**Background**

Machining centres with a 50-taper spindle pull each BT50 or SK50 tool holder into place by a pull stud, screwed into the holder's small end. Our customers run 15 degree grippers with coolant through the spindle, and need a stud to suit. If it breaks, a spinning tool leaves the spindle.

**Goals**

- Hold the drawbar's pull, usually 17 to 25 kN and 31 kN on the strongest machines, with a margin of 1.5 against yield when fully tightened.
- Last a million tool changes.
- Pass water-mix coolant at 70 bar through a clear way of at least 11 mm, without leaking at the holder's end face.
- Run at 8,000 rpm without adding imbalance.
- Cost no more than 12 euros to make, at 5,000 a year in lots of some hundreds.

**Constraints**

Heights are from the holder's end face.

- Holder: M24 x 3 right-hand hole, clear to 45 mm deep; counterbore 25 H7, 12 mm deep, mouth chamfered 0.5 mm; end face 40 mm across. More than 190 N m swells the taper.
- Gripper, to DIN 69872 A50 and JIS B 6339 50P: head 28 mm and neck 21 mm, each +0/-0.1; pulling face 15 ±0.25 degrees from the radial plane, its outer edge at 25 ±0.1 mm; top at 34 ±0.1 mm. The fingers reach down to 12 mm and clear a root radius of 2.2 mm.
- The coolant seal and knock-out tube bear on the top between 14 and 22 mm diameter.
- Users tighten with a 30 mm spanner or stud socket.
- The stud is wet with coolant in use and may lie in store for months.

We are a toolholding firm with sawing, milling, turning, grinding and inspection. Local suppliers offer forging, cold heading, heat treatment, plating, seals, springs and moulded parts.

# The design

**What pulls on the stud**

Two loads meet in the shank. The drawbar pulls the head with up to 31 kN, and tightening stretches the part between the holder's end face and the thread. Taking preload as torque / (0.2 x diameter), 150 N m gives 150 / (0.2 x 0.024) = 31 kN, and 190 N m gives 40 kN. A well-oiled thread can raise the latter to about 50 kN.

The preload must exceed the pull, or the flange lifts and coolant escapes. So 150 N m only just covers the usual 25 kN, and the 31 kN drawbar needs 190 N m, which is also the holder's limit.

For strength I take the worst sum, 50 + 31 = 81 kN in the shank. The neck sees only the drawbar.

**One piece, with the coolant through the middle**

A separate head screwed onto the neck could be hardened by itself. But a 1.5 mm pitch thread on the 21 mm neck leaves a root of about 19.2 mm, and with the coolant bore inside it the section falls by about a quarter. It also puts a joint that can loosen into a safety part. The stud is therefore one piece.

The bore is 11.5 mm, straight through. That clears the 11 mm asked for and leaves a wall of 4.25 mm in the relief above the thread, the thinnest that carries the pull. At 70 bar the bore's wall there sees 7 x (20² + 11.5²) / (20² - 11.5²) = 14 MPa, which is small.

**Head and neck for the fingers**

The gripper fixes the 28 mm head, the 21 mm neck and the 15 degree face. The neck has 242 mm² and carries 31,000 / 242 = 128 MPa. The root under the head gets a 2 mm radius, close to the most that the fingers clear, because the pull turns the corner there a million times.

The head's upper edge has a chamfer 1.7 mm long at 30 degrees to the axis, which leads it between the fingers. The flat on top still runs from 12.7 to about 25 mm diameter, so the seal and the knock-out tube bear fully.

At the foot of the neck a 5 mm radius blends into the flange. It ends 10 mm above the seat, below the fingers' reach.

**A flange that seals and takes a spanner**

The flange is 36 mm across, at least 2 mm inside the edge of the holder's end face all round, and 5 mm thick. Preload bends it over about 3.5 mm between the pilot's edge and the middle of the seat. The blend makes it 6 mm thick at the pilot's edge, so the stress is about 50,000 x 3.5 / (π x 25 x 6² / 6) = 370 MPa.

A hexagon would be handier to turn, but at 29.8 mm across flats it leaves only about 145 mm² of seat. Two opposite flats leave about 265 mm², which brings the pressure at 50 kN from about 345 down to 190 MPa. Each flat removes about 1.7 g, and being opposite they balance.

An O-ring would be the usual way to seal the joint. The metal seat does without it. On the strongest drawbar, 40 kN of preload less 31 kN of pull and 3.6 kN of coolant thrust leaves about 5 kN, or 20 MPa on the seat. The coolant has 7 MPa. Leaving out the ring and its groove also helps the cost.

**Pilot, undercut and thread**

The 25 h6 pilot is 11 mm long and centres the head on the taper's axis, with at most 0.034 mm of play in the H7 counterbore.

Pilot and seat are both ground, and a wheel can't grind a sharp inner corner. An undercut frees it, 0.2 mm into the pilot and 0.1 mm into the seat, with a 1 mm radius. The holder's 0.5 mm chamfer clears that radius. The seat begins at 28.2 mm diameter, so an unbroken ring 0.8 mm wide remains at the flats. An undercut wider by more than that would run out through them and open a leak.

The thread is M24 x 3-6g and ends 40 mm below the seat, inside the 45 mm hole. Its root is rounded to 0.43 mm. Above it a relief of 20 mm diameter lies just under the 20.2 mm thread root, so the threading tool runs out freely. Radii of 1.2 mm ease its corners. This is the weakest section, with 210 mm².

**Hard faces, tough core**

The fingers press on a ring of about 165 mm², which is 190 MPa if they cover it all and more because they don't. That face must be hard. The thread must not be brittle. A through-hardened steel has one hardness for both and serves one of them badly.

I choose case-hardening steel 20MnCr5, carburised 0.8 mm deep and tempered to 58 HRC. Stop-off paint keeps the case off the thread, the relief and the bore. The paint also covers the first 2 mm of the pilot, so that the case doesn't end at the relief's radius. It is a common steel, which suits the cost target.

**Made from bar at 5,000 a year**

A forged blank would save chips: 74 mm of 40 mm bar weighs 730 g and the stud 210 g. But the blank needs dies, and nearly every surface would still be machined. At lots of some hundreds, bar wins.

1. Turn the head end, drill through and part off.
2. Turn the thread end in one chucking, so that centre, pilot, seat and thread share an axis. The thread comes last.
3. Mill both flats in one set-up, gripping the pilot.
4. Tumble with the thread covered, then carburise, quench and temper.
5. Black-oxide, to hold oil against rust in store. The layer is about a micron thick, so the thread needs no allowance.
6. Grind the centres, then the head, pulling face, neck, pilot and seat between them.

Grinding asks for a 60 degree centre at each end, 12.7 mm at the mouth. The neck is turned 0.15 mm a side oversize. The wheel stops 3 mm above the flange and runs out into the blend, which stays as turned. Grinding only the centres and working faces saves cost.

**Fitting**

Nothing is bought in except bar and treatments. The stud is washed, demagnetised, oiled and packed singly. The user cleans the holder, starts the stud by hand and tightens it with a torque wrench until the flange is seated and the torque reached. Friction then holds it. The fitting instructions in the pack also call for the holder to be balanced with its stud fitted, and again whenever the stud is changed.

**Check against the brief**

- **31 kN with a margin of 1.5: not yet shown.** In the relief, 81,000 / 210 = 385 MPa. The full 190 N m adds at most 136 MPa of shear, which together makes about 450 MPa. Against a core yield estimated at 750 MPa the margin is about 1.65. With the relief 0.2 mm under size and the bore 0.2 mm over, as ISO 2768-m allows, it is about 1.6. Hardened samples must confirm a yield of at least 710 MPa before release, or the core needs a stronger steel.
- **A million tool changes: to be tested.** The fatigue strength of the head's root, the relief and the first thread must be worked out first.
- **Coolant: the bore is met at 11.5 mm.** That the seat holds 70 bar isn't shown: the strongest drawbar needs 36.5 kN of the estimated 40 kN at 190 N m, and the usual 25 kN needs 30.5 of the 31 kN at 150 N m. Friction can take more than that, so lubrication and torque must be fixed as below. Tightness is to be tested.
- **8,000 rpm without adding imbalance: not met by the stud alone.** The two flats balance each other, but the pilot's play can put the stud 0.017 mm off the axis, which is 210 x 0.017 = 3.6 g mm. The balancing that the fitting instructions call for is there to take this out. A balanced holder is still to be tested at 8,000 rpm.
- **Holder, gripper, seal and spanner sizes: met.** Above the seat, the pulling face's outer edge is at 25 mm and the top at 34 mm, each within 0.1 mm. Head and neck are held to +0/-0.1 mm, the face to ±0.25 degrees and its root radius to 2.2 mm at most. The 11 mm pilot fits the 12 mm counterbore. The flats are 29.8 mm for a 30 mm spanner.
- **Coolant and months in store without rust: to be tested.**
- **12 euros: not costed.** Bar stock, a common steel, no O-ring and selective grinding serve it. Machine times and suppliers' prices are still to be added up.

Some weak spots remain:

- At 150 N m the preload only just equals a 31 kN pull. Even at 190 N m, a dry thread that gives 15% less preload would let the flange lift on the strongest drawbar. A stud that lifts can work loose, so before release the thread's lubrication and a torque within 190 N m must be fixed by tests that show a preload above 31 + 3.6 + 1.9 = 36.5 kN and no more than 50 kN, the 1.9 kN being what presses the 265 mm² seat as hard as the coolant's 7 MPa.
- A holder whose counterbore is chamfered less than 0.4 mm may foul the undercut.
- The soft thread depends on careful painting, so its hardness needs checking.
- The pulling face needs its own gauging for angle, height and run-out.
- The ground faces are bare, and the oxide protects only while oiled. The oil and pack for months in store, and re-oiling after use, must be settled before release.
- Other 50-taper grippers need another head, so the stud's name states its standard and angle.

The model doesn't yet include the fixed thread lubrication and torque, so a sure preload on the strongest drawbar is still missed.

design.py (build123d, millimetres) builds the pieces and their assembly, and ends with product, the parts list, where each made piece names the folder of its shop programs. Its other words: order: each copy with the way it comes from, and how far; stands: false if it is held, hung or bolted down; mounted: what a wall, door or bench holds; part_of: the larger machine; yearly: how many are made in a year; spec: the ratings, loads, sizes and flows of such a product; tolerances: datums, sizes and fits that matter, by piece.

FILE: design.py
from math import radians, sin, tan

from build123d import *


# One piece, case-hardened and blackened; head, neck, pilot and seat are then ground bright.
# Heights are measured from the tip of the thread.
LENGTH = 74
SEAT_Z = 40  # underside of the flange, which bears on the holder

# Head and neck: for the 15 degree gripper of JIS B 6339 50P and DIN 69872 A50, not for that of MAS 403
HEAD_D = 28
HEAD_CHAMFER = 1.7
TOP_EDGE_R = 0.6
LEAD_ANGLE = 30  # entry chamfer and centres, from the axis
GAUGE_LENGTH = 25  # seat to the outer edge of the pulling face
PULL_ANGLE = 15  # pulling face, from the radial plane
ROOT_R = 2  # under the head
NECK_D = 21
GRIND_STOCK = 0.15  # a side; the blend stays as turned and stands this much above the neck
RUNOUT_Z = 48  # lower side of the wheel, whose corner runs out into the blend
BLEND_R = 5

# Flange, with flats for a 30 mm spanner
FLANGE_D = 36
FLANGE_T = 5
FLANGE_EDGE_R = 0.6
FLATS = 29.8  # +-0.1, within 30 h13
FLAT_CHAMFER = 0.3

# Pilot: 25 h6 in the counterbore of a BT50 or SK50 holder
PILOT_D = 25
PILOT_L = 11
PILOT_CHAMFER = 0.4

# Undercut DIN 509 F 1 x 0.2: frees the wheel's corner on pilot and seat, and clears a counterbore chamfered 0.4
UNDERCUT_R, UNDERCUT_DEPTH = 1, 0.2
UNDERCUT_L, UNDERCUT_ANGLE = 2.5, 15  # along the pilot
UNDERCUT_W, UNDERCUT_SEAT_ANGLE = 1.8, 8  # across the seat, 0.1 deep

THREAD_D, PITCH, THREAD_L = 24, 3, 24
THREAD_ROOT_D, THREAD_ROOT_R, FLANK_ANGLE = 20.2, 0.43, 30  # pitch diameter 21.94, within 6g
TIP_CHAMFER = 3
RELIEF_D = 20
RELIEF_R = 1.2

# Coolant bore, with a 60 degree centre at each end
BORE_D = 11.5
CENTRE_D = 12.7
COOLANT_BAR = 70

PULL_Z = SEAT_Z + GAUGE_LENGTH
ROOT_Z = PULL_Z - (HEAD_D - NECK_D) / 2 * tan(radians(PULL_ANGLE))
FLANGE_Z = SEAT_Z + FLANGE_T
PILOT_Z = SEAT_Z - PILOT_L
THREAD_DEPTH = (THREAD_D - THREAD_ROOT_D) / 2
RELIEF_Z = THREAD_L + (THREAD_D - RELIEF_D) / 2 * tan(radians(FLANK_ANGLE))
TOP_D = HEAD_D - 2 * HEAD_CHAMFER * tan(radians(LEAD_ANGLE))
UNDERCUT_D = PILOT_D - 2 * UNDERCUT_DEPTH
UNDERCUT_RAMP = UNDERCUT_DEPTH / tan(radians(UNDERCUT_ANGLE))
UNDERCUT_Z = SEAT_Z + UNDERCUT_W * tan(radians(UNDERCUT_SEAT_ANGLE))


def rounded_polygon(*corners):
    """Draws a face through corners (r, z), or (r, z, radius) where one is rounded."""
    with BuildSketch() as outline:
        Polygon(*[corner[:2] for corner in corners], align=None)
        for r, z, radius in (corner for corner in corners if len(corner) == 3):
            fillet(outline.vertices().sort_by_distance((r, z, 0))[0], radius)
    return outline.sketch


def make_pull_stud():
    with BuildPart() as stud:
        # Body, from the tip up
        with BuildSketch(Plane.XZ):
            add(rounded_polygon(
                (0, 0),
                (THREAD_D / 2 - TIP_CHAMFER, 0),
                (THREAD_D / 2, TIP_CHAMFER),
                (THREAD_D / 2, THREAD_L),
                (RELIEF_D / 2, RELIEF_Z, RELIEF_R),
                (RELIEF_D / 2, PILOT_Z, RELIEF_R),
                (PILOT_D / 2 - PILOT_CHAMFER, PILOT_Z),
                (PILOT_D / 2, PILOT_Z + PILOT_CHAMFER),
                (PILOT_D / 2, SEAT_Z - UNDERCUT_L),
                (UNDERCUT_D / 2, SEAT_Z - UNDERCUT_L + UNDERCUT_RAMP),
                (UNDERCUT_D / 2, UNDERCUT_Z, UNDERCUT_R),
                (UNDERCUT_D / 2 + UNDERCUT_W, SEAT_Z),
                (FLANGE_D / 2, SEAT_Z, FLANGE_EDGE_R),
                (FLANGE_D / 2, FLANGE_Z, FLANGE_EDGE_R),
                (NECK_D / 2 + GRIND_STOCK, FLANGE_Z, BLEND_R),
                (NECK_D / 2 + GRIND_STOCK, ROOT_Z - ROOT_R),
                (HEAD_D / 2, ROOT_Z - ROOT_R),
                (HEAD_D / 2, LENGTH - HEAD_CHAMFER),
                (TOP_D / 2, LENGTH, TOP_EDGE_R),
                (0, LENGTH)))
        revolve(axis=Axis.Z)

        # Ground neck and pulling face
        with BuildSketch(Plane.XZ):
            add(rounded_polygon(
                (HEAD_D / 2, RUNOUT_Z),
                (HEAD_D / 2, PULL_Z),
                (NECK_D / 2, ROOT_Z, ROOT_R),
                (NECK_D / 2, RUNOUT_Z, ROOT_R)))
        revolve(axis=Axis.Z, mode=Mode.SUBTRACT)

        # Coolant bore and centres
        with Locations(Plane.XY.offset(LENGTH), Plane.YX):
            CounterSinkHole(BORE_D / 2, CENTRE_D / 2, LENGTH, 2 * LEAD_ANGLE)

        # Spanner flats, upper edge broken
        with BuildSketch(Plane.YZ):
            Polygon((FLATS / 2, PILOT_Z), (FLANGE_D, PILOT_Z), (FLANGE_D, FLANGE_Z + FLAT_CHAMFER),
                    (FLATS / 2 - 2 * FLAT_CHAMFER, FLANGE_Z + FLAT_CHAMFER),
                    (FLATS / 2, FLANGE_Z - FLAT_CHAMFER), align=None)
            mirror(about=Plane.YZ)
        extrude(amount=FLANGE_D / 2, both=True, mode=Mode.SUBTRACT)

        # Thread: one turn of the groove, repeated at each pitch
        with BuildPart(mode=Mode.PRIVATE) as groove:
            with BuildLine() as turn:
                Helix(PITCH, PITCH, THREAD_D / 2)
            with BuildSketch(Plane.XZ):
                apex = THREAD_ROOT_D / 2 + THREAD_ROOT_R - THREAD_ROOT_R / sin(radians(FLANK_ANGLE))
                outside = THREAD_D / 2 + 0.1
                mouth = (outside - apex) * tan(radians(FLANK_ANGLE))
                add(rounded_polygon((apex, 0, THREAD_ROOT_R), (outside, -mouth), (outside, mouth)))
            sweep(path=turn.line, is_frenet=True)
        for n in range(THREAD_L // PITCH + 1):
            add(groove.part.moved(Pos(Z=(n - 0.25) * PITCH) * Rot(Z=90)), mode=Mode.SUBTRACT)
    return stud.part


if __name__ == "__main__":
    assembly = Compound(children=[
        Location((0, 0, 0)) * make_pull_stud(),  # Pull stud-1
    ])

# Points at which the working faces are gauged
ON_SEAT = [FLATS / 2, 0, SEAT_Z]
ON_PULLING_FACE = [HEAD_D / 2 - 1, 0, PULL_Z - tan(radians(PULL_ANGLE))]

product = {
    "name": "Pull stud JIS B 6339 50P / DIN 69872 A50, 15 degree head, for BT50 and SK50 holders (not for MAS 403 grippers)",
    "yearly": 5000,
    "pieces": {"Pull stud": {
        "folder": "pull_stud", "material": "case-hardening steel 20MnCr5",
        "finish": "blackened steel",  # head, neck, pilot, seat and centres are ground bright
        "threads": [{"male": True, "d": THREAD_D, "pitch": PITCH, "from": [0, 0, 0], "to": [0, 0, THREAD_L]}]}},
    "order": [{"put": ["Pull stud-1"]}],
    "stands": False,
    "mounted": ["Pull stud-1"],  # screwed into the holder at 150 to 190 N m
    "part_of": "BT50 or SK50 tool holder, in a spindle with the 15 degree JIS or DIN gripper",
    "spec": {
        "size": [FLANGE_D, FLATS, LENGTH],
        "grams": 210,
        # The JIS 50P head is that of the SK50 stud, DIN 69872 A50
        "mates": [["Pull stud-1", "SK50 pull stud"], ["Pull stud-1", f"M{THREAD_D}"]],
        "loads": [{"on": "Pull stud-1", "newtons": 31000, "way": [0, 0, 1], "at": [0, 0, PULL_Z]},
                  {"in": "Pull stud-1", "bar": COOLANT_BAR}],
        "flows": [{"of": "water-mix coolant", "bar": COOLANT_BAR, "in": [0, 0, LENGTH - 2], "out": [0, 0, 2], "bore": 11}],
        "rpm": 8000,
    },
    # Datum A is the seat, B the pilot. Places are from A, run-out is about B; angle and radius are [size, plus or minus].
    "tolerances": {"Pull stud": {
        "general": "ISO 2768-mK",
        "datums": [ON_SEAT, [PILOT_D / 2, 0, SEAT_Z - PILOT_L / 2]],
        "features": [
            {"name": "pulling face and its root", "at": ON_PULLING_FACE, "place": 0.1, "runout": 0.02, "ra": 0.4,
             "angle": [PULL_ANGLE, 0.25], "root_radius": [ROOT_R, 0.2]},
            {"name": "seat", "at": ON_SEAT, "place": 0.01, "runout": 0.01, "ra": 0.4},
            {"name": "pilot", "at": [0, 0, SEAT_Z - PILOT_L / 2], "d": PILOT_D, "size": "h6", "position": 0.01, "ra": 0.4},
            {"name": "neck", "at": [0, 0, (RUNOUT_Z + ROOT_Z) / 2], "d": NECK_D, "size": [-0.1, 0], "position": 0.03, "ra": 0.8},
            {"name": "head", "at": [0, 0, (PULL_Z + LENGTH) / 2], "d": HEAD_D, "size": [-0.1, 0], "position": 0.03, "ra": 0.8},
            {"name": "top face", "at": [NECK_D / 2, 0, LENGTH], "place": 0.1, "ra": 1.6},
            {"name": "thread", "at": [0, 0, THREAD_L / 2], "d": THREAD_D, "class": "6g", "position": 0.08},
            *({"name": "flat", "at": [0, side * FLATS / 2, SEAT_Z + FLANGE_T / 2], "place": 0.05} for side in (-1, 1))]}},
}
